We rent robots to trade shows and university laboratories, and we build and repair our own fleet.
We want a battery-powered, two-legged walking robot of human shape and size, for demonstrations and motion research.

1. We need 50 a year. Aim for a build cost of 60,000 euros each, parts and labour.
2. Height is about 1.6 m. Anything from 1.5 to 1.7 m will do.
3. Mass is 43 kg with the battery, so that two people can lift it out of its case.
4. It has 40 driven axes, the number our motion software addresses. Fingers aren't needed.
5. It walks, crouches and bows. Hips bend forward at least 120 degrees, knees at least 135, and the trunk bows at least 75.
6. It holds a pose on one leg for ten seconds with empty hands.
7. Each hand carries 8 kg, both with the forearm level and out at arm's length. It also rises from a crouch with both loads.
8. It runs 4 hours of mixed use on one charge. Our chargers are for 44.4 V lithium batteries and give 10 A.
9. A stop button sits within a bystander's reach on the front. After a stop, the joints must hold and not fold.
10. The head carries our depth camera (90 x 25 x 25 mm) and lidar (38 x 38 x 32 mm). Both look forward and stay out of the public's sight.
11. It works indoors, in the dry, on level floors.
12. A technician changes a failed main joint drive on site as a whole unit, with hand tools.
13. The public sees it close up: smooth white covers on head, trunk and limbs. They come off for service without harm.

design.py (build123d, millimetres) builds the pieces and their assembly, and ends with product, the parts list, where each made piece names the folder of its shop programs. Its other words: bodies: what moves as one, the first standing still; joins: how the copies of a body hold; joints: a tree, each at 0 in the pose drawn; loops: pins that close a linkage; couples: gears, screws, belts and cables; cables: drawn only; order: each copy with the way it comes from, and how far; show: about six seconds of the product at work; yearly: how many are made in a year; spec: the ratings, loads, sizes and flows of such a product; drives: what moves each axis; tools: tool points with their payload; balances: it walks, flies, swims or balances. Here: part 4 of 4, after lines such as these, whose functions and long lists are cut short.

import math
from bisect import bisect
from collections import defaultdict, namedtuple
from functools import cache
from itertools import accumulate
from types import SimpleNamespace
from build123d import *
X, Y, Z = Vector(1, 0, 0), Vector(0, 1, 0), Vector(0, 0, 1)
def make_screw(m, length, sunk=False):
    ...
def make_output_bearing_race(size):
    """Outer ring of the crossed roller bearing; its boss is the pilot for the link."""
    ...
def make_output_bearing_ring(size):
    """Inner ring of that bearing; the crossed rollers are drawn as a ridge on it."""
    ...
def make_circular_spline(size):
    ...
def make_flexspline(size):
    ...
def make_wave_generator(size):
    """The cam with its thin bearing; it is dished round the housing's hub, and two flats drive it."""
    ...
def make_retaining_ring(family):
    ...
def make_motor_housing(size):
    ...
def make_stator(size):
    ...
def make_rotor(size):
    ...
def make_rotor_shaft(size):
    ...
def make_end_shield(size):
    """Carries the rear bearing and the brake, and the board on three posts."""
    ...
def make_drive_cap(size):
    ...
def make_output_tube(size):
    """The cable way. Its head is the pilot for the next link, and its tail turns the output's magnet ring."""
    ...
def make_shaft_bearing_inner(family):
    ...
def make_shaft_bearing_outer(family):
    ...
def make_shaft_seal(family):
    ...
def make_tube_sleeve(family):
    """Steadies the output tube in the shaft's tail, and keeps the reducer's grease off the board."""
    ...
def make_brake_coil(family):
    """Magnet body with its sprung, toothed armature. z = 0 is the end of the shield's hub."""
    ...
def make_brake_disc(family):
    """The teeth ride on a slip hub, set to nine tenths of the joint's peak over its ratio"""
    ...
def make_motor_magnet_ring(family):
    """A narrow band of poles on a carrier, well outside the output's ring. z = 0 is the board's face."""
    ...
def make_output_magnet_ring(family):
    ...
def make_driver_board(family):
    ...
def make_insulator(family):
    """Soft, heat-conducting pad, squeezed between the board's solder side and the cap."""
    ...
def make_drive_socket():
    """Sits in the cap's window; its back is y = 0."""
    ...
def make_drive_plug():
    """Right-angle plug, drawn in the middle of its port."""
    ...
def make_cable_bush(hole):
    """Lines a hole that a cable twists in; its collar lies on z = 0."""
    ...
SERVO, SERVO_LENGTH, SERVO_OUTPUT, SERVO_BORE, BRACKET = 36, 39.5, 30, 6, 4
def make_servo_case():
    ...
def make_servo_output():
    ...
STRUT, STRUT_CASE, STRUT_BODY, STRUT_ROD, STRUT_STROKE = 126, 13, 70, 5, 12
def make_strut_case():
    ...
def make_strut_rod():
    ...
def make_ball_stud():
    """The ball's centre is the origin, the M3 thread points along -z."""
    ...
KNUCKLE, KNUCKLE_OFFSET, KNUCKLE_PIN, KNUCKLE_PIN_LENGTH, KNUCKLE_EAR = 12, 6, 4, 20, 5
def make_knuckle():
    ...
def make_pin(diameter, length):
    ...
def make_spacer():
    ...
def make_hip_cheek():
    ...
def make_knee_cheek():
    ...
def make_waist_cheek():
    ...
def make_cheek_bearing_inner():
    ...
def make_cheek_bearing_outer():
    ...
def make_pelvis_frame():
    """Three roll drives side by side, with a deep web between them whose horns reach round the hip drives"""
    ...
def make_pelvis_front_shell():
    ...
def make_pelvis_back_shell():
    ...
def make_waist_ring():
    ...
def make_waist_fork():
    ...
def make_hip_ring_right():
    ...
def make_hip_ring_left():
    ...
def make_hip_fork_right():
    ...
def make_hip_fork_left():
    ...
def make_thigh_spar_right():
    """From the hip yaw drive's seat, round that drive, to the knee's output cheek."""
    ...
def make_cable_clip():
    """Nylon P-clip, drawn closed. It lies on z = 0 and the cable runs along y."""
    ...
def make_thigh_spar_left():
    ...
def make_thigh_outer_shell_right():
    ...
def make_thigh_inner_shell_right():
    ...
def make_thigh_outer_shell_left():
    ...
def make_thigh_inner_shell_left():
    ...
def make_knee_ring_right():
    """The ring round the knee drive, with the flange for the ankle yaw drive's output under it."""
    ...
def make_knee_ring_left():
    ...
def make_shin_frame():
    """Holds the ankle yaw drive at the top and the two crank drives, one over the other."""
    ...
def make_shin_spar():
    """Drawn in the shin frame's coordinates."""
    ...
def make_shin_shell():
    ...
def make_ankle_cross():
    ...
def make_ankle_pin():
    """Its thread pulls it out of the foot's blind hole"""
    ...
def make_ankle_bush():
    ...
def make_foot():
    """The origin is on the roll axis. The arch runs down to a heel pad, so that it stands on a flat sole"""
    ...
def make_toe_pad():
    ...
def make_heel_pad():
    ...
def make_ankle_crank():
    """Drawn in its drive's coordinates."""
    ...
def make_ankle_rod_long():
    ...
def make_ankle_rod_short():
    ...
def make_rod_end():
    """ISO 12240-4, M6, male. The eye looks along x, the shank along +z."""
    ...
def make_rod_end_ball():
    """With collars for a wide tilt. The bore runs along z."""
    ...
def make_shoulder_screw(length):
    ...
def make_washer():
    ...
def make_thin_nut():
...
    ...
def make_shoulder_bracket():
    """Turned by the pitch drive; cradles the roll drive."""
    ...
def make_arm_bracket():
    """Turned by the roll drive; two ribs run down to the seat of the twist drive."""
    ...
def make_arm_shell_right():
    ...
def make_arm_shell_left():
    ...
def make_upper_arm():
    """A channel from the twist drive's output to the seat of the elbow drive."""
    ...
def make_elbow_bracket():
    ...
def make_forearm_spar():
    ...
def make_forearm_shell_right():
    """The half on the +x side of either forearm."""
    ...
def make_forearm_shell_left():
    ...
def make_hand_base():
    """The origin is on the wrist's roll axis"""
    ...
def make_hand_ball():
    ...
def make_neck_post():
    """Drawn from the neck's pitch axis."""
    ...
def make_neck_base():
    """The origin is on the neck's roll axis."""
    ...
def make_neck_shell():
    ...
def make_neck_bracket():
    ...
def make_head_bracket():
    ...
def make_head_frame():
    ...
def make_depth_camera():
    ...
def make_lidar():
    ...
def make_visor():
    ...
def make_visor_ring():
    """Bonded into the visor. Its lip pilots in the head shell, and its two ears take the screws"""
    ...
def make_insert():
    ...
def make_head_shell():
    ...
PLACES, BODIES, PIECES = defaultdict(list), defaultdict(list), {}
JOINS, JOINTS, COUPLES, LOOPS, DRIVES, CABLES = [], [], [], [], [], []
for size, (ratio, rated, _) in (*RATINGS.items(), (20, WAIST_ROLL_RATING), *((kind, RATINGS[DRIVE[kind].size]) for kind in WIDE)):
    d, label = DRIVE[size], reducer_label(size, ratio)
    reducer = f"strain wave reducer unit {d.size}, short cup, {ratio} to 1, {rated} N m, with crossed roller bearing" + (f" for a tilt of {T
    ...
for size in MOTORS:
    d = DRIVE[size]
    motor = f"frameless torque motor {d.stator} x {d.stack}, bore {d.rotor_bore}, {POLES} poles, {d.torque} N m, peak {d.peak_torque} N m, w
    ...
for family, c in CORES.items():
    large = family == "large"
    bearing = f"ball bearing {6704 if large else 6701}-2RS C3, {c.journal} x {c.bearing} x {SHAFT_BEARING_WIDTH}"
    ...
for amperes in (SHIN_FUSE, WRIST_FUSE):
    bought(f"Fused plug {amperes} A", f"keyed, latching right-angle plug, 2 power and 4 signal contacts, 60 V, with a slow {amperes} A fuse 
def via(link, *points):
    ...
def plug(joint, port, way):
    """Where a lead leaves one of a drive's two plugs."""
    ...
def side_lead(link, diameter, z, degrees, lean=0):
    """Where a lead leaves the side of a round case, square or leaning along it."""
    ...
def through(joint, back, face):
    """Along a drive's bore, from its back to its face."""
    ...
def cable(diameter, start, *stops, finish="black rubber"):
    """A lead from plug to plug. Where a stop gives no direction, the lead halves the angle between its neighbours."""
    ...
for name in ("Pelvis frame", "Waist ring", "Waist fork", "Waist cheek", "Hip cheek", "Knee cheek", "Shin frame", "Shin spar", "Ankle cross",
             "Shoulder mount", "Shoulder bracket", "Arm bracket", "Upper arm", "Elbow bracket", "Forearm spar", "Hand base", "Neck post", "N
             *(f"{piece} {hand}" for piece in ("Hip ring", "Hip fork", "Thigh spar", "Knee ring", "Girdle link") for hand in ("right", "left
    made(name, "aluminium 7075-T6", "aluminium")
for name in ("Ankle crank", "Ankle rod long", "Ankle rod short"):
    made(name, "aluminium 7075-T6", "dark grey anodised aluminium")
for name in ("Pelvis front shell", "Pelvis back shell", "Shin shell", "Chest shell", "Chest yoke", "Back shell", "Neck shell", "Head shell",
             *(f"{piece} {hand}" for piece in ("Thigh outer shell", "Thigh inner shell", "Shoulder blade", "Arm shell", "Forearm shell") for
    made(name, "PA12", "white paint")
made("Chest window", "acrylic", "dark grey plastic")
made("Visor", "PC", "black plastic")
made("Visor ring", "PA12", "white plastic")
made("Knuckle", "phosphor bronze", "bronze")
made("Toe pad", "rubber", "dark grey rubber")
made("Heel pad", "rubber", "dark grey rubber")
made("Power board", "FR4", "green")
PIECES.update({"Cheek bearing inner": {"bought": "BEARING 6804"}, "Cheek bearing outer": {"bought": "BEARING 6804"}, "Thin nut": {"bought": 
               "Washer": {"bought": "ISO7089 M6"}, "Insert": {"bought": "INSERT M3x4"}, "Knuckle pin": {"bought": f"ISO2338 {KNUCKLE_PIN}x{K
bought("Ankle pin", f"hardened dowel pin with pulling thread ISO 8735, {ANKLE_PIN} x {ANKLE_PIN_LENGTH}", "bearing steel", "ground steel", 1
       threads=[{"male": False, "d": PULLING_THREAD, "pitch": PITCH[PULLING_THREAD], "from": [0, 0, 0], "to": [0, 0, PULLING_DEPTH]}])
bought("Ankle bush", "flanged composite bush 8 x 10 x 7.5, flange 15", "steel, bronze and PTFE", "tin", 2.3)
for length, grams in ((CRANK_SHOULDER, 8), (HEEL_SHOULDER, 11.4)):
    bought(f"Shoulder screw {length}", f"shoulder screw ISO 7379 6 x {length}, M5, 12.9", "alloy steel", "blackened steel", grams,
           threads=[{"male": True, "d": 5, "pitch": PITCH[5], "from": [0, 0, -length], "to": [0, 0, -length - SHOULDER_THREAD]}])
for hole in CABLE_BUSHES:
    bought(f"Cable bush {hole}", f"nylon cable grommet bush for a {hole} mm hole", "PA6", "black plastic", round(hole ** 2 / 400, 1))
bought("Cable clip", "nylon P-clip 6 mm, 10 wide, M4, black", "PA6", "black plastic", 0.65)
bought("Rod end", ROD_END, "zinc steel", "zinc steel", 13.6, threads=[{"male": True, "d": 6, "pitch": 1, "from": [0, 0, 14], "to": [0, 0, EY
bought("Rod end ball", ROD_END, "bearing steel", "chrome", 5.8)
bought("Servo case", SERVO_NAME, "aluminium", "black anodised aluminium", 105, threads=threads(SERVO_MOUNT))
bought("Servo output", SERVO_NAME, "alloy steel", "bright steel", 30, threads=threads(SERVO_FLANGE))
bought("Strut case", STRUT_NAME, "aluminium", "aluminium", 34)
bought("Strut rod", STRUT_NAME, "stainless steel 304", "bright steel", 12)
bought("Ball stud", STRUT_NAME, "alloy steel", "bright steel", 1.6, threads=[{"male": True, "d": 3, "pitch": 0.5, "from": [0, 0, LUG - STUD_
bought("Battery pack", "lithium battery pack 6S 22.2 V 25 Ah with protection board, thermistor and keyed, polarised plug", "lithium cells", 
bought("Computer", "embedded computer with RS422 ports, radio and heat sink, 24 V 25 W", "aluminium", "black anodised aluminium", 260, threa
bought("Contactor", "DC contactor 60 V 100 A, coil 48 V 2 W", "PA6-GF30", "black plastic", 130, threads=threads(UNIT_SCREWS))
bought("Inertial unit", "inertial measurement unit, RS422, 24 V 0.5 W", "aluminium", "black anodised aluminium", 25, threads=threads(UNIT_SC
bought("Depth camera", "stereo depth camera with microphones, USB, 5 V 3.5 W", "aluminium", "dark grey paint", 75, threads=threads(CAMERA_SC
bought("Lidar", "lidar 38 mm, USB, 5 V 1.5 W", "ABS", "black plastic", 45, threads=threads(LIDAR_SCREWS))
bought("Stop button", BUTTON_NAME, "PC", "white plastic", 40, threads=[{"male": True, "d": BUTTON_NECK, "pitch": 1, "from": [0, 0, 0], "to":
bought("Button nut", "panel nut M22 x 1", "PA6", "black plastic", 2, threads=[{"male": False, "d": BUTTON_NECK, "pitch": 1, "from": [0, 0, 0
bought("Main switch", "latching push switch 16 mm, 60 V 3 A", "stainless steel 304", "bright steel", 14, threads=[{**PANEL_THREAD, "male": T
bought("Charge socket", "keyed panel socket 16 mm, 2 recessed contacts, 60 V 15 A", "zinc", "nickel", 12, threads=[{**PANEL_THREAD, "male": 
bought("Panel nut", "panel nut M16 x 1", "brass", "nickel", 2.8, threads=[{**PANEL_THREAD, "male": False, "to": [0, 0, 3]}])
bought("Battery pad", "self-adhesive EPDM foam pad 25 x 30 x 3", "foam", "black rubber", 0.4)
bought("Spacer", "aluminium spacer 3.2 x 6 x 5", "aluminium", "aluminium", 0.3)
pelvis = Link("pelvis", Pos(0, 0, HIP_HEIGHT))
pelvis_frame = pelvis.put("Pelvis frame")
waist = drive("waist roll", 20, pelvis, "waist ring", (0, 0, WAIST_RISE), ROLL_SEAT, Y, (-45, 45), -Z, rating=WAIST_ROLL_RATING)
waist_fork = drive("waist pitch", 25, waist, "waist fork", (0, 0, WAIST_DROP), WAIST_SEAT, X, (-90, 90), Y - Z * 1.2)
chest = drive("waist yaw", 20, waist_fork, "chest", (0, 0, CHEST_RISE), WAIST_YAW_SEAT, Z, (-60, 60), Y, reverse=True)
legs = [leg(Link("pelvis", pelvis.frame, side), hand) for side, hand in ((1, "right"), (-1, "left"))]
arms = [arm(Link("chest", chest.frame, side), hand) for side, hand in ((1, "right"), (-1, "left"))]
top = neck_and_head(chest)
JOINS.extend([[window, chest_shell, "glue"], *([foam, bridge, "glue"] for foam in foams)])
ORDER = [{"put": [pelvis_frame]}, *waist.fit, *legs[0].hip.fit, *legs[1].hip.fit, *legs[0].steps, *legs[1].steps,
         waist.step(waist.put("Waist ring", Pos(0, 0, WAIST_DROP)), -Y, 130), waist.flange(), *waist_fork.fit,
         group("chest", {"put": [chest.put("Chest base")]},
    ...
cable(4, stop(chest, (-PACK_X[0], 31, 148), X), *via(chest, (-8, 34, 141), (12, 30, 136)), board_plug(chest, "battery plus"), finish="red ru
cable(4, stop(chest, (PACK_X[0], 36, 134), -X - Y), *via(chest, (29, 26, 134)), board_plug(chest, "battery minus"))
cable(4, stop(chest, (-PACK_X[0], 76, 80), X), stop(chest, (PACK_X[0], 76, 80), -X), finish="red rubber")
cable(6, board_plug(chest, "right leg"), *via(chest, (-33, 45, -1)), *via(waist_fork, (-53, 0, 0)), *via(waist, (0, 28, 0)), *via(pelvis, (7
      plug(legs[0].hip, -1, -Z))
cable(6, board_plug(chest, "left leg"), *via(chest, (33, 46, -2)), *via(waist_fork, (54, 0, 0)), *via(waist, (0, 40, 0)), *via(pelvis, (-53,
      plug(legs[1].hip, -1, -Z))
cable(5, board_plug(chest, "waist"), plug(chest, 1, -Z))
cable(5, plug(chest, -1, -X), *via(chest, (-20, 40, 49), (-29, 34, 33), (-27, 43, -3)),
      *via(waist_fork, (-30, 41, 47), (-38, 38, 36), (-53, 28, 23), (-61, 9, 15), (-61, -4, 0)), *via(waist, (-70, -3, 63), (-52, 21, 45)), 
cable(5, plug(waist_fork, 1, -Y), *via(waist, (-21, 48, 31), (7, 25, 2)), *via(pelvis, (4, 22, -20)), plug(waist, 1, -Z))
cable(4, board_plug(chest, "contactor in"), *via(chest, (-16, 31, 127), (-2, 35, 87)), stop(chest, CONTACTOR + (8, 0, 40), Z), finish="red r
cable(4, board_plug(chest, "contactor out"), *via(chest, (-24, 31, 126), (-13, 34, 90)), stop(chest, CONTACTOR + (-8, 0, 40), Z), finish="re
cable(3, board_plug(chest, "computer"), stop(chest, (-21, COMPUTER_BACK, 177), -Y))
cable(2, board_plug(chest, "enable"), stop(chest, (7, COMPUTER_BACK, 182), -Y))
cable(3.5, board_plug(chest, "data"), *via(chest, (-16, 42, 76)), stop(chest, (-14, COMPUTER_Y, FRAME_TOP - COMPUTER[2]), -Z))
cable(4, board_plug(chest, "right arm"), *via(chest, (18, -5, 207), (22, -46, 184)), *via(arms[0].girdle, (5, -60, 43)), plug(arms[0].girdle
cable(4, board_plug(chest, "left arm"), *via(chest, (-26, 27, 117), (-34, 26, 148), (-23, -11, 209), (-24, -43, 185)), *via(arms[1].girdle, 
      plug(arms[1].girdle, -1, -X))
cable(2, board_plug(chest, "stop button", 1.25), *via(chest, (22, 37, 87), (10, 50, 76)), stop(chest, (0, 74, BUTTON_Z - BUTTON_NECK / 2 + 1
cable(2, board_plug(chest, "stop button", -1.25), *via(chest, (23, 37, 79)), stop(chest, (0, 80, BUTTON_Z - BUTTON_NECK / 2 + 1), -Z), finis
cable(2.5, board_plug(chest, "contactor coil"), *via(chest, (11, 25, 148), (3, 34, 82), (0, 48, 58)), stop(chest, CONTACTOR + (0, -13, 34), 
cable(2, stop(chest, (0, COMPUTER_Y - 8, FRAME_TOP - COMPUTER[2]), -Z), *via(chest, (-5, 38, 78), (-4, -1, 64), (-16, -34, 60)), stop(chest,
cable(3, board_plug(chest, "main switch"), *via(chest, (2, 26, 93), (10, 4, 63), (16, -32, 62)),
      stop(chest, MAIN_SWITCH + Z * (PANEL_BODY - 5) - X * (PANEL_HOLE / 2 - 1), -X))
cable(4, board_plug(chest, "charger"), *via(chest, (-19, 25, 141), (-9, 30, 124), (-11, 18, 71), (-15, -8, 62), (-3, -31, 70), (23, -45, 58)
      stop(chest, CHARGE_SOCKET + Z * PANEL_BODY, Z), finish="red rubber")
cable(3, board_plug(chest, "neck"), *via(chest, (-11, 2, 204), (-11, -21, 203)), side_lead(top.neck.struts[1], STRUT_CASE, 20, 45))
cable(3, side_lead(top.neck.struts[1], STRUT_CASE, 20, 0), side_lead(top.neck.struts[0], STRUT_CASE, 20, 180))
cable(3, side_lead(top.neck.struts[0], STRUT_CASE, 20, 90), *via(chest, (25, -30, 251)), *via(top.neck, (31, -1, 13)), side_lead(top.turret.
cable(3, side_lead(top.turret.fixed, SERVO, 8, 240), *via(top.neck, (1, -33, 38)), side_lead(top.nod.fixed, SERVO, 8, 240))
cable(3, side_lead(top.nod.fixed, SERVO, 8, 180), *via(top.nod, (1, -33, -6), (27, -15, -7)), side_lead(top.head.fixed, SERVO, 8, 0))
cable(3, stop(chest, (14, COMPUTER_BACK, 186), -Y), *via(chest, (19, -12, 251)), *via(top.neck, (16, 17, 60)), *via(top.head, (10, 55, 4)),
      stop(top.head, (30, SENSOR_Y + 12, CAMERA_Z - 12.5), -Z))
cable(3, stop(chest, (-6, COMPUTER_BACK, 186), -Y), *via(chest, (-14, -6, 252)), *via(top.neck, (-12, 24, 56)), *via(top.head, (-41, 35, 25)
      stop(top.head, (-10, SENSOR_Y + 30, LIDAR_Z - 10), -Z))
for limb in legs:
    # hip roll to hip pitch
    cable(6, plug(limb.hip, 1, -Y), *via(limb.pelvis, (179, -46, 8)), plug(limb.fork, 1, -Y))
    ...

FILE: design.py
for limb in arms:
    # shrug to reach
    cable(4, plug(limb.girdle, 1, -Y), plug(limb.mount, -1, -Z))
    # reach to shoulder pitch
    cable(4, plug(limb.mount, 1, -Y), *via(limb.girdle, (63, 8, 120)), plug(limb.shoulder, -1, -X))
    # shoulder pitch to shoulder roll
    cable(4, plug(limb.shoulder, 1, X), *via(limb.mount, (16, -26, 97), (43, -4, 107)), plug(limb.bracket, -1, -Y))
    # shoulder roll to arm twist
    cable(4, plug(limb.bracket, 1, -Z), *via(limb.shoulder, (41, 52, 0)), plug(limb.upper, 1, -Z))
    # arm twist to elbow, through the twist drive
    cable(4, plug(limb.upper, -1, -X), *via(limb.bracket, (-62, -31, -32)), *through(limb.upper, limb.upper.sizes.back + 3, limb.upper.sizes.face + 8), plug(limb.elbow, 1, -Y))
    # elbow to wrist twist
    cable(3, plug(limb.elbow, -1, -Z), *via(limb.upper, (-49, 0, -140)), *via(limb.elbow, (-38, 0, -35)), side_lead(limb.forearm.fixed, SERVO, 10, 180, -2))
    # through the wrist twist to the first strut
    cable(2, side_lead(limb.forearm.fixed, SERVO, 6, 270, -2), *via(limb.elbow, (-1, 19, -34)), *through(limb.forearm, 0, SERVO_LENGTH + 3),
          *via(limb.forearm, (25, -5, -27), (25, -2, -42)), side_lead(limb.palm.struts[0], STRUT_CASE, 20, 315))
    # first to second strut
    cable(2, side_lead(limb.palm.struts[0], STRUT_CASE, 20, 180), side_lead(limb.palm.struts[1], STRUT_CASE, 20, 0))


if __name__ == "__main__":
    assembly = Compound(children=[
        *[place * make_pelvis_frame() for place in PLACES["Pelvis frame"]],  # Pelvis frame
        *[place * make_output_bearing_race(20) for place in PLACES["Output bearing race 20R100"]],  # Output bearing race 20R100
        *[place * make_circular_spline(20) for place in PLACES["Circular spline 20R100"]],  # Circular spline 20R100
        *[place * make_motor_housing(20) for place in PLACES["Motor housing 20"]],  # Motor housing 20
        *[place * make_stator(20) for place in PLACES["Stator 20"]],  # Stator 20
        *[place * make_end_shield(20) for place in PLACES["End shield 20"]],  # End shield 20
        *[place * make_drive_cap(20) for place in PLACES["Drive cap 20"]],  # Drive cap 20
        *[place * make_output_bearing_ring(20) for place in PLACES["Output bearing ring 20R100"]],  # Output bearing ring 20R100
        *[place * make_flexspline(20) for place in PLACES["Flexspline 20R100"]],  # Flexspline 20R100
        *[place * make_output_tube(20) for place in PLACES["Output tube 20"]],  # Output tube 20
        *[place * make_wave_generator(20) for place in PLACES["Wave generator 20R100"]],  # Wave generator 20R100
        *[place * make_rotor_shaft(20) for place in PLACES["Rotor shaft 20"]],  # Rotor shaft 20
        *[place * make_rotor(20) for place in PLACES["Rotor 20"]],  # Rotor 20
        *[place * make_retaining_ring("small") for place in PLACES["Retaining ring small"]],  # Retaining ring small
        *[place * make_tube_sleeve("small") for place in PLACES["Tube sleeve small"]],  # Tube sleeve small
        *[place * make_shaft_bearing_outer("small") for place in PLACES["Shaft bearing outer small"]],  # Shaft bearing outer small
        *[place * make_shaft_bearing_inner("small") for place in PLACES["Shaft bearing inner small"]],  # Shaft bearing inner small
        *[place * make_shaft_seal("small") for place in PLACES["Shaft seal small"]],  # Shaft seal small
        *[place * make_brake_coil("small") for place in PLACES["Brake coil small"]],  # Brake coil small
        *[place * make_brake_disc("small") for place in PLACES["Brake disc small"]],  # Brake disc small
        *[place * make_motor_magnet_ring("small") for place in PLACES["Motor magnet ring small"]],  # Motor magnet ring small
        *[place * make_output_magnet_ring("small") for place in PLACES["Output magnet ring small"]],  # Output magnet ring small
        *[place * make_driver_board("small") for place in PLACES["Driver board small"]],  # Driver board small
        *[place * make_insulator("small") for place in PLACES["Insulator small"]],  # Insulator small
        *[place * make_drive_socket() for place in PLACES["Drive socket small"]],  # Drive socket small
        *[place * make_drive_plug() for place in PLACES["Drive plug small"]],  # Drive plug small
        *[place * make_screw(2.5, 6, True) for place in PLACES["Countersunk screw M2.5x6"]],  # Countersunk screw M2.5x6
        *[place * make_screw(2.5, 8, True) for place in PLACES["Countersunk screw M2.5x8"]],  # Countersunk screw M2.5x8
        *[place * make_screw(3, 8) for place in PLACES["Cap screw M3x8"]],  # Cap screw M3x8
        *[place * make_output_bearing_race(25) for place in PLACES["Output bearing race 25"]],  # Output bearing race 25
        *[place * make_circular_spline(25) for place in PLACES["Circular spline 25"]],  # Circular spline 25
        *[place * make_motor_housing(25) for place in PLACES["Motor housing 25"]],  # Motor housing 25
        *[place * make_stator(25) for place in PLACES["Stator 25"]],  # Stator 25
        *[place * make_end_shield(25) for place in PLACES["End shield 25"]],  # End shield 25
        *[place * make_drive_cap(25) for place in PLACES["Drive cap 25"]],  # Drive cap 25
        *[place * make_output_bearing_ring(25) for place in PLACES["Output bearing ring 25"]],  # Output bearing ring 25
        *[place * make_flexspline(25) for place in PLACES["Flexspline 25"]],  # Flexspline 25
        *[place * make_output_tube(25) for place in PLACES["Output tube 25"]],  # Output tube 25
        *[place * make_wave_generator(25) for place in PLACES["Wave generator 25"]],  # Wave generator 25
        *[place * make_rotor_shaft(25) for place in PLACES["Rotor shaft 25"]],  # Rotor shaft 25
        *[place * make_rotor(25) for place in PLACES["Rotor 25"]],  # Rotor 25
        *[place * make_retaining_ring("large") for place in PLACES["Retaining ring large"]],  # Retaining ring large
        *[place * make_tube_sleeve("large") for place in PLACES["Tube sleeve large"]],  # Tube sleeve large
        *[place * make_shaft_bearing_outer("large") for place in PLACES["Shaft bearing outer large"]],  # Shaft bearing outer large
        *[place * make_shaft_bearing_inner("large") for place in PLACES["Shaft bearing inner large"]],  # Shaft bearing inner large
        *[place * make_shaft_seal("large") for place in PLACES["Shaft seal large"]],  # Shaft seal large
        *[place * make_brake_coil("large") for place in PLACES["Brake coil large"]],  # Brake coil large
        *[place * make_brake_disc("large") for place in PLACES["Brake disc large"]],  # Brake disc large
        *[place * make_motor_magnet_ring("large") for place in PLACES["Motor magnet ring large"]],  # Motor magnet ring large
        *[place * make_output_magnet_ring("large") for place in PLACES["Output magnet ring large"]],  # Output magnet ring large
        *[place * make_driver_board("large") for place in PLACES["Driver board large"]],  # Driver board large
        *[place * make_insulator("large") for place in PLACES["Insulator large"]],  # Insulator large
        *[place * make_drive_socket() for place in PLACES["Drive socket large"]],  # Drive socket large
        *[place * make_drive_plug() for place in PLACES["Drive plug large"]],  # Drive plug large
        *[place * make_drive_plug() for place in PLACES["Fused plug 15 A"]],  # Fused plug 15 A
        *[place * make_drive_plug() for place in PLACES["Fused plug 2 A"]],  # Fused plug 2 A
        *[place * make_screw(3, 6, True) for place in PLACES["Countersunk screw M3x6"]],  # Countersunk screw M3x6
        *[place * make_screw(3, 10, True) for place in PLACES["Countersunk screw M3x10"]],  # Countersunk screw M3x10
        *[place * make_screw(4, 10) for place in PLACES["Cap screw M4x10"]],  # Cap screw M4x10
        *[place * make_output_bearing_race(20) for place in PLACES["Output bearing race 20"]],  # Output bearing race 20
        *[place * make_circular_spline(20) for place in PLACES["Circular spline 20"]],  # Circular spline 20
        *[place * make_output_bearing_ring(20) for place in PLACES["Output bearing ring 20"]],  # Output bearing ring 20
        *[place * make_flexspline(20) for place in PLACES["Flexspline 20"]],  # Flexspline 20
        *[place * make_wave_generator(20) for place in PLACES["Wave generator 20"]],  # Wave generator 20
        *[place * make_output_bearing_race("20W") for place in PLACES["Output bearing race 20W"]],  # Output bearing race 20W
        *[place * make_circular_spline(20) for place in PLACES["Circular spline 20W"]],  # Circular spline 20W
        *[place * make_output_bearing_ring("20W") for place in PLACES["Output bearing ring 20W"]],  # Output bearing ring 20W
        *[place * make_flexspline(20) for place in PLACES["Flexspline 20W"]],  # Flexspline 20W
        *[place * make_wave_generator(20) for place in PLACES["Wave generator 20W"]],  # Wave generator 20W
        *[place * make_output_bearing_race("17W") for place in PLACES["Output bearing race 17W"]],  # Output bearing race 17W
        *[place * make_circular_spline(17) for place in PLACES["Circular spline 17W"]],  # Circular spline 17W
        *[place * make_output_bearing_ring("17W") for place in PLACES["Output bearing ring 17W"]],  # Output bearing ring 17W
        *[place * make_flexspline(17) for place in PLACES["Flexspline 17W"]],  # Flexspline 17W
        *[place * make_wave_generator(17) for place in PLACES["Wave generator 17W"]],  # Wave generator 17W
        *[place * make_output_bearing_race(32) for place in PLACES["Output bearing race 32"]],  # Output bearing race 32
        *[place * make_circular_spline(32) for place in PLACES["Circular spline 32"]],  # Circular spline 32
        *[place * make_motor_housing(32) for place in PLACES["Motor housing 32"]],  # Motor housing 32
        *[place * make_stator(32) for place in PLACES["Stator 32"]],  # Stator 32
        *[place * make_end_shield(32) for place in PLACES["End shield 32"]],  # End shield 32
        *[place * make_drive_cap(32) for place in PLACES["Drive cap 32"]],  # Drive cap 32
        *[place * make_output_bearing_ring(32) for place in PLACES["Output bearing ring 32"]],  # Output bearing ring 32
        *[place * make_flexspline(32) for place in PLACES["Flexspline 32"]],  # Flexspline 32
        *[place * make_output_tube(32) for place in PLACES["Output tube 32"]],  # Output tube 32
        *[place * make_wave_generator(32) for place in PLACES["Wave generator 32"]],  # Wave generator 32
        *[place * make_rotor_shaft(32) for place in PLACES["Rotor shaft 32"]],  # Rotor shaft 32
        *[place * make_rotor(32) for place in PLACES["Rotor 32"]],  # Rotor 32
        *[place * make_screw(5, 12) for place in PLACES["Cap screw M5x12"]],  # Cap screw M5x12
        *[place * make_output_bearing_race(17) for place in PLACES["Output bearing race 17"]],  # Output bearing race 17
        *[place * make_circular_spline(17) for place in PLACES["Circular spline 17"]],  # Circular spline 17
        *[place * make_motor_housing(17) for place in PLACES["Motor housing 17"]],  # Motor housing 17
        *[place * make_stator(17) for place in PLACES["Stator 17"]],  # Stator 17
        *[place * make_end_shield(17) for place in PLACES["End shield 17"]],  # End shield 17
        *[place * make_drive_cap(17) for place in PLACES["Drive cap 17"]],  # Drive cap 17
        *[place * make_output_bearing_ring(17) for place in PLACES["Output bearing ring 17"]],  # Output bearing ring 17
        *[place * make_flexspline(17) for place in PLACES["Flexspline 17"]],  # Flexspline 17
        *[place * make_output_tube(17) for place in PLACES["Output tube 17"]],  # Output tube 17
        *[place * make_wave_generator(17) for place in PLACES["Wave generator 17"]],  # Wave generator 17
        *[place * make_rotor_shaft(17) for place in PLACES["Rotor shaft 17"]],  # Rotor shaft 17
        *[place * make_rotor(17) for place in PLACES["Rotor 17"]],  # Rotor 17
        *[place * make_shin_spar() for place in PLACES["Shin spar"]],  # Shin spar
        *[place * make_ankle_cross() for place in PLACES["Ankle cross"]],  # Ankle cross
        *[place * make_foot() for place in PLACES["Foot"]],  # Foot
        *[place * make_ankle_bush() for place in PLACES["Ankle bush"]],  # Ankle bush

        *[place * make_ankle_pin() for place in PLACES["Ankle pin"]],  # Ankle pin
        *[place * make_toe_pad() for place in PLACES["Toe pad"]],  # Toe pad
        *[place * make_heel_pad() for place in PLACES["Heel pad"]],  # Heel pad
        *[place * make_rod_end() for place in PLACES["Rod end"]],  # Rod end
        *[place * make_rod_end_ball() for place in PLACES["Rod end ball"]],  # Rod end ball
        *[place * make_thin_nut() for place in PLACES["Thin nut"]],  # Thin nut
        *[place * make_ankle_crank() for place in PLACES["Ankle crank"]],  # Ankle crank
        *[place * make_screw(4, 8) for place in PLACES["Cap screw M4x8"]],  # Cap screw M4x8
        *[place * make_ankle_rod_long() for place in PLACES["Ankle rod long"]],  # Ankle rod long
        *[place * make_shoulder_screw(20) for place in PLACES["Shoulder screw 20"]],  # Shoulder screw 20
        *[place * make_ankle_rod_short() for place in PLACES["Ankle rod short"]],  # Ankle rod short
        *[place * make_washer() for place in PLACES["Washer"]],  # Washer
        *[place * make_shoulder_screw(35) for place in PLACES["Shoulder screw 35"]],  # Shoulder screw 35
        *[place * make_lock_nut() for place in PLACES["Lock nut"]],  # Lock nut
        *[place * make_hip_ring_right() for place in PLACES["Hip ring right"]],  # Hip ring right
        *[place * make_thigh_spar_right() for place in PLACES["Thigh spar right"]],  # Thigh spar right
        *[place * make_hip_fork_right() for place in PLACES["Hip fork right"]],  # Hip fork right
        *[place * make_screw(6, 10) for place in PLACES["Cap screw M6x10"]],  # Cap screw M6x10
        *[place * make_hip_cheek() for place in PLACES["Hip cheek"]],  # Hip cheek
        *[place * make_cheek_bearing_outer() for place in PLACES["Cheek bearing outer"]],  # Cheek bearing outer
        *[place * make_cheek_bearing_inner() for place in PLACES["Cheek bearing inner"]],  # Cheek bearing inner
        *[place * make_shin_frame() for place in PLACES["Shin frame"]],  # Shin frame
        *[place * make_knee_ring_right() for place in PLACES["Knee ring right"]],  # Knee ring right
        *[place * make_screw(4, 12) for place in PLACES["Cap screw M4x12"]],  # Cap screw M4x12
        *[place * make_screw(5, 10) for place in PLACES["Cap screw M5x10"]],  # Cap screw M5x10
        *[place * make_knee_cheek() for place in PLACES["Knee cheek"]],  # Knee cheek
        *[place * make_cable_bush(14) for place in PLACES["Cable bush 14"]],  # Cable bush 14
        *[place * make_cable_clip() for place in PLACES["Cable clip"]],  # Cable clip
        *[place * make_thigh_outer_shell_right() for place in PLACES["Thigh outer shell right"]],  # Thigh outer shell right
        *[place * make_thigh_inner_shell_right() for place in PLACES["Thigh inner shell right"]],  # Thigh inner shell right
        *[place * make_shin_shell() for place in PLACES["Shin shell"]],  # Shin shell
        *[place * make_hip_ring_left() for place in PLACES["Hip ring left"]],  # Hip ring left
        *[place * make_thigh_spar_left() for place in PLACES["Thigh spar left"]],  # Thigh spar left
        *[place * make_hip_fork_left() for place in PLACES["Hip fork left"]],  # Hip fork left
        *[place * make_knee_ring_left() for place in PLACES["Knee ring left"]],  # Knee ring left
        *[place * make_thigh_outer_shell_left() for place in PLACES["Thigh outer shell left"]],  # Thigh outer shell left
        *[place * make_thigh_inner_shell_left() for place in PLACES["Thigh inner shell left"]],  # Thigh inner shell left
        *[place * make_output_bearing_race(14) for place in PLACES["Output bearing race 14"]],  # Output bearing race 14
        *[place * make_circular_spline(14) for place in PLACES["Circular spline 14"]],  # Circular spline 14
        *[place * make_motor_housing(14) for place in PLACES["Motor housing 14"]],  # Motor housing 14
        *[place * make_stator(14) for place in PLACES["Stator 14"]],  # Stator 14
        *[place * make_end_shield(14) for place in PLACES["End shield 14"]],  # End shield 14
        *[place * make_drive_cap(14) for place in PLACES["Drive cap 14"]],  # Drive cap 14
        *[place * make_output_bearing_ring(14) for place in PLACES["Output bearing ring 14"]],  # Output bearing ring 14
        *[place * make_flexspline(14) for place in PLACES["Flexspline 14"]],  # Flexspline 14
        *[place * make_output_tube(14) for place in PLACES["Output tube 14"]],  # Output tube 14
        *[place * make_wave_generator(14) for place in PLACES["Wave generator 14"]],  # Wave generator 14
        *[place * make_rotor_shaft(14) for place in PLACES["Rotor shaft 14"]],  # Rotor shaft 14
        *[place * make_rotor(14) for place in PLACES["Rotor 14"]],  # Rotor 14
        *[place * make_servo_case() for place in PLACES["Servo case"]],  # Servo case
        *[place * make_servo_output() for place in PLACES["Servo output"]],  # Servo output
        *[place * make_forearm_spar() for place in PLACES["Forearm spar"]],  # Forearm spar
        *[place * make_knuckle() for place in PLACES["Knuckle"]],  # Knuckle
        *[place * make_hand_base() for place in PLACES["Hand base"]],  # Hand base
        *[place * make_pin(KNUCKLE_PIN, KNUCKLE_PIN_LENGTH) for place in PLACES["Knuckle pin"]],  # Knuckle pin
        *[place * make_hand_ball() for place in PLACES["Hand ball"]],  # Hand ball
        *[place * make_upper_arm() for place in PLACES["Upper arm"]],  # Upper arm
        *[place * make_elbow_bracket() for place in PLACES["Elbow bracket"]],  # Elbow bracket
        *[place * make_girdle_link_right() for place in PLACES["Girdle link right"]],  # Girdle link right
        *[place * make_shoulder_blade_right() for place in PLACES["Shoulder blade right"]],  # Shoulder blade right
        *[place * make_shoulder_mount() for place in PLACES["Shoulder mount"]],  # Shoulder mount
        *[place * make_shoulder_bracket() for place in PLACES["Shoulder bracket"]],  # Shoulder bracket
        *[place * make_arm_bracket() for place in PLACES["Arm bracket"]],  # Arm bracket
        *[place * make_cable_bush(8) for place in PLACES["Cable bush 8"]],  # Cable bush 8
        *[place * make_cable_bush(12) for place in PLACES["Cable bush 12"]],  # Cable bush 12
        *[place * make_cable_bush(7) for place in PLACES["Cable bush 7"]],  # Cable bush 7
        *[place * make_strut_case() for place in PLACES["Strut case"]],  # Strut case
        *[place * make_strut_rod() for place in PLACES["Strut rod"]],  # Strut rod
        *[place * make_ball_stud() for place in PLACES["Ball stud"]],  # Ball stud
        *[place * make_arm_shell_right() for place in PLACES["Arm shell right"]],  # Arm shell right
        *[place * make_forearm_shell_right() for place in PLACES["Forearm shell right"]],  # Forearm shell right
        *[place * make_forearm_shell_left() for place in PLACES["Forearm shell left"]],  # Forearm shell left
        *[place * make_girdle_link_left() for place in PLACES["Girdle link left"]],  # Girdle link left
        *[place * make_shoulder_blade_left() for place in PLACES["Shoulder blade left"]],  # Shoulder blade left
        *[place * make_arm_shell_left() for place in PLACES["Arm shell left"]],  # Arm shell left
        *[place * make_neck_post() for place in PLACES["Neck post"]],  # Neck post
        *[place * make_neck_base() for place in PLACES["Neck base"]],  # Neck base
        *[place * make_head_shell() for place in PLACES["Head shell"]],  # Head shell
        *[place * make_visor() for place in PLACES["Visor"]],  # Visor
        *[place * make_visor_ring() for place in PLACES["Visor ring"]],  # Visor ring
        *[place * make_insert() for place in PLACES["Insert"]],  # Insert
        *[place * make_neck_bracket() for place in PLACES["Neck bracket"]],  # Neck bracket
        *[place * make_head_bracket() for place in PLACES["Head bracket"]],  # Head bracket
        *[place * make_neck_shell() for place in PLACES["Neck shell"]],  # Neck shell
        *[place * make_head_frame() for place in PLACES["Head frame"]],  # Head frame
        *[place * make_depth_camera() for place in PLACES["Depth camera"]],  # Depth camera
        *[place * make_lidar() for place in PLACES["Lidar"]],  # Lidar
        *[place * make_screw(3, 8, True) for place in PLACES["Countersunk screw M3x8"]],  # Countersunk screw M3x8
        *[place * make_battery_pack() for place in PLACES["Battery pack"]],  # Battery pack
        *[place * make_chest_shell() for place in PLACES["Chest shell"]],  # Chest shell
        *[place * make_chest_window() for place in PLACES["Chest window"]],  # Chest window
        *[place * make_battery_bridge() for place in PLACES["Battery bridge"]],  # Battery bridge
        *[place * make_battery_pad() for place in PLACES["Battery pad"]],  # Battery pad
        *[place * make_waist_ring() for place in PLACES["Waist ring"]],  # Waist ring
        *[place * make_chest_base() for place in PLACES["Chest base"]],  # Chest base
        *[place * make_contactor() for place in PLACES["Contactor"]],  # Contactor
        *[place * make_inertial_unit() for place in PLACES["Inertial unit"]],  # Inertial unit
        *[place * make_main_switch() for place in PLACES["Main switch"]],  # Main switch
        *[place * make_charge_socket() for place in PLACES["Charge socket"]],  # Charge socket
        *[place * make_panel_nut() for place in PLACES["Panel nut"]],  # Panel nut
        *[place * make_waist_fork() for place in PLACES["Waist fork"]],  # Waist fork
        *[place * make_chest_frame() for place in PLACES["Chest frame"]],  # Chest frame
        *[place * make_waist_cheek() for place in PLACES["Waist cheek"]],  # Waist cheek
        *[place * make_spacer() for place in PLACES["Spacer"]],  # Spacer
        *[place * make_power_board() for place in PLACES["Power board"]],  # Power board
        *[place * make_screw(3, 12) for place in PLACES["Cap screw M3x12"]],  # Cap screw M3x12
        *[place * make_computer() for place in PLACES["Computer"]],  # Computer
        *[place * make_screw(4, 16) for place in PLACES["Cap screw M4x16"]],  # Cap screw M4x16
        *[place * make_chest_yoke() for place in PLACES["Chest yoke"]],  # Chest yoke
        *[place * make_stop_button() for place in PLACES["Stop button"]],  # Stop button
        *[place * make_button_nut() for place in PLACES["Button nut"]],  # Button nut
        *[place * make_back_shell() for place in PLACES["Back shell"]],  # Back shell
        *[place * make_pelvis_front_shell() for place in PLACES["Pelvis front shell"]],  # Pelvis front shell
        *[place * make_pelvis_back_shell() for place in PLACES["Pelvis back shell"]],  # Pelvis back shell
    ])

def both(**angles):
    return {f"{hand} {joint.replace('_', ' ')}": angle for hand in ("right", "left") for joint, angle in angles.items()}


def stride(ahead, behind):
    return {f"{ahead} hip pitch": 45, f"{ahead} knee": 70, f"{ahead} ankle pitch": -15, f"{ahead} shoulder pitch": -15, f"{ahead} elbow": 20,
            f"{behind} hip pitch": 0, f"{behind} knee": 0, f"{behind} ankle pitch": 0, f"{behind} shoulder pitch": 40, f"{behind} elbow": 65, "waist yaw": -12 if ahead == "right" else 12}


SHOW = [(1, stride("right", "left")),
        (1, stride("left", "right")),
        (1, {**both(hip_pitch=0, knee=0, ankle_pitch=0, shoulder_pitch=10, shrug=7, reach=6, arm_twist=-45, elbow=85, wrist_twist=-60, wrist_pitch=15), "waist yaw": 0, "head roll": 6, "neck roll": 2}),
        (0.9, {**both(shrug=0, reach=0, arm_twist=0, elbow=30, wrist_twist=0, wrist_pitch=0), "waist pitch": -35, "neck pitch": -8, "head pitch": -8, "head roll": 0, "neck roll": 0}),
        (1.3, {"waist pitch": 0, "waist roll": -10, "neck pitch": 0, "head pitch": 0, "neck yaw": -35, "right hip pitch": 85, "right hip roll": 18, "right hip yaw": -20, "right knee": 85, "right ankle yaw": -20,
               "right ankle roll": 6, "right shoulder pitch": 100, "right shoulder roll": 30, "right elbow": 75, "right wrist roll": 15, "left shoulder roll": 45})]
SHOW.append((1, {joint: 0 for _, move in SHOW for joint in move}))

product = {
    "name": "Humanoid robot, 1.6 m, 40 axes",
    "yearly": 50,
    "pieces": {name: PIECES[name] for name in PLACES},
    "bodies": dict(BODIES),
    "joins": JOINS,
    "joints": JOINTS,
    "loops": LOOPS,
    "couples": COUPLES,
    "drives": DRIVES,
    # Rails:  44.4 V (50.4 V full), 25 Ah from two packs in series, through a 40 A fuse on the power board.
    #         Motor bus: the same behind the 100 A contactor, in six branches: 30 A each leg, 15 A each arm, 20 A waist, 3 A neck. Short peaks of twice that pass the fuses.
    #         Leads of 6 mm have power cores of 2.5 mm2, those of 5 mm 1.5 and those of 4 mm 1. A fuse in the knee's outgoing plug (15 A) guards the shin's, and one in the elbow's (2 A) the wrist's.
    #         Control: 3 A fuse and the main switch ahead of the contactor, for its coil, a 33 ohm precharge, and the 24 V converter of computer and inertial unit. Camera and lidar take 5 V by USB.
    #         Charging: 10 A from an outside charger, by the socket under the chest and a 15 A fuse.
    # Drives: each branch runs from plug to plug, with two power cores and an RS422 ring from the computer. In each drive the driver board feeds the motor by three leads
    #         and the brake by two, makes its own 3.3 V, and reads both magnet rings and the winding's thermistor. Servos and struts have their drivers built in.
    #         The spare plug of a branch's last drive turns the ring back. The short leads inside a drive aren't listed
    # Stop:   the button and the computer's enable line lie in series with the contactor's coil. When it drops the motors lose their power and the brakes close.
    "cables": CABLES,
    "tools": [{"on": limb.palm.ball, "at": limb.palm.point((0, 0, HAND_CENTRE)), "payload_kg": 8} for limb in arms],
    "balances": True,
    "order": ORDER,
    "show": [{"move": move, "seconds": seconds} for seconds, move in SHOW],
    "spec": {"grams": 43000, "size": [None, None, 1600], "volts": 44.4, "run_hours": 4},
}
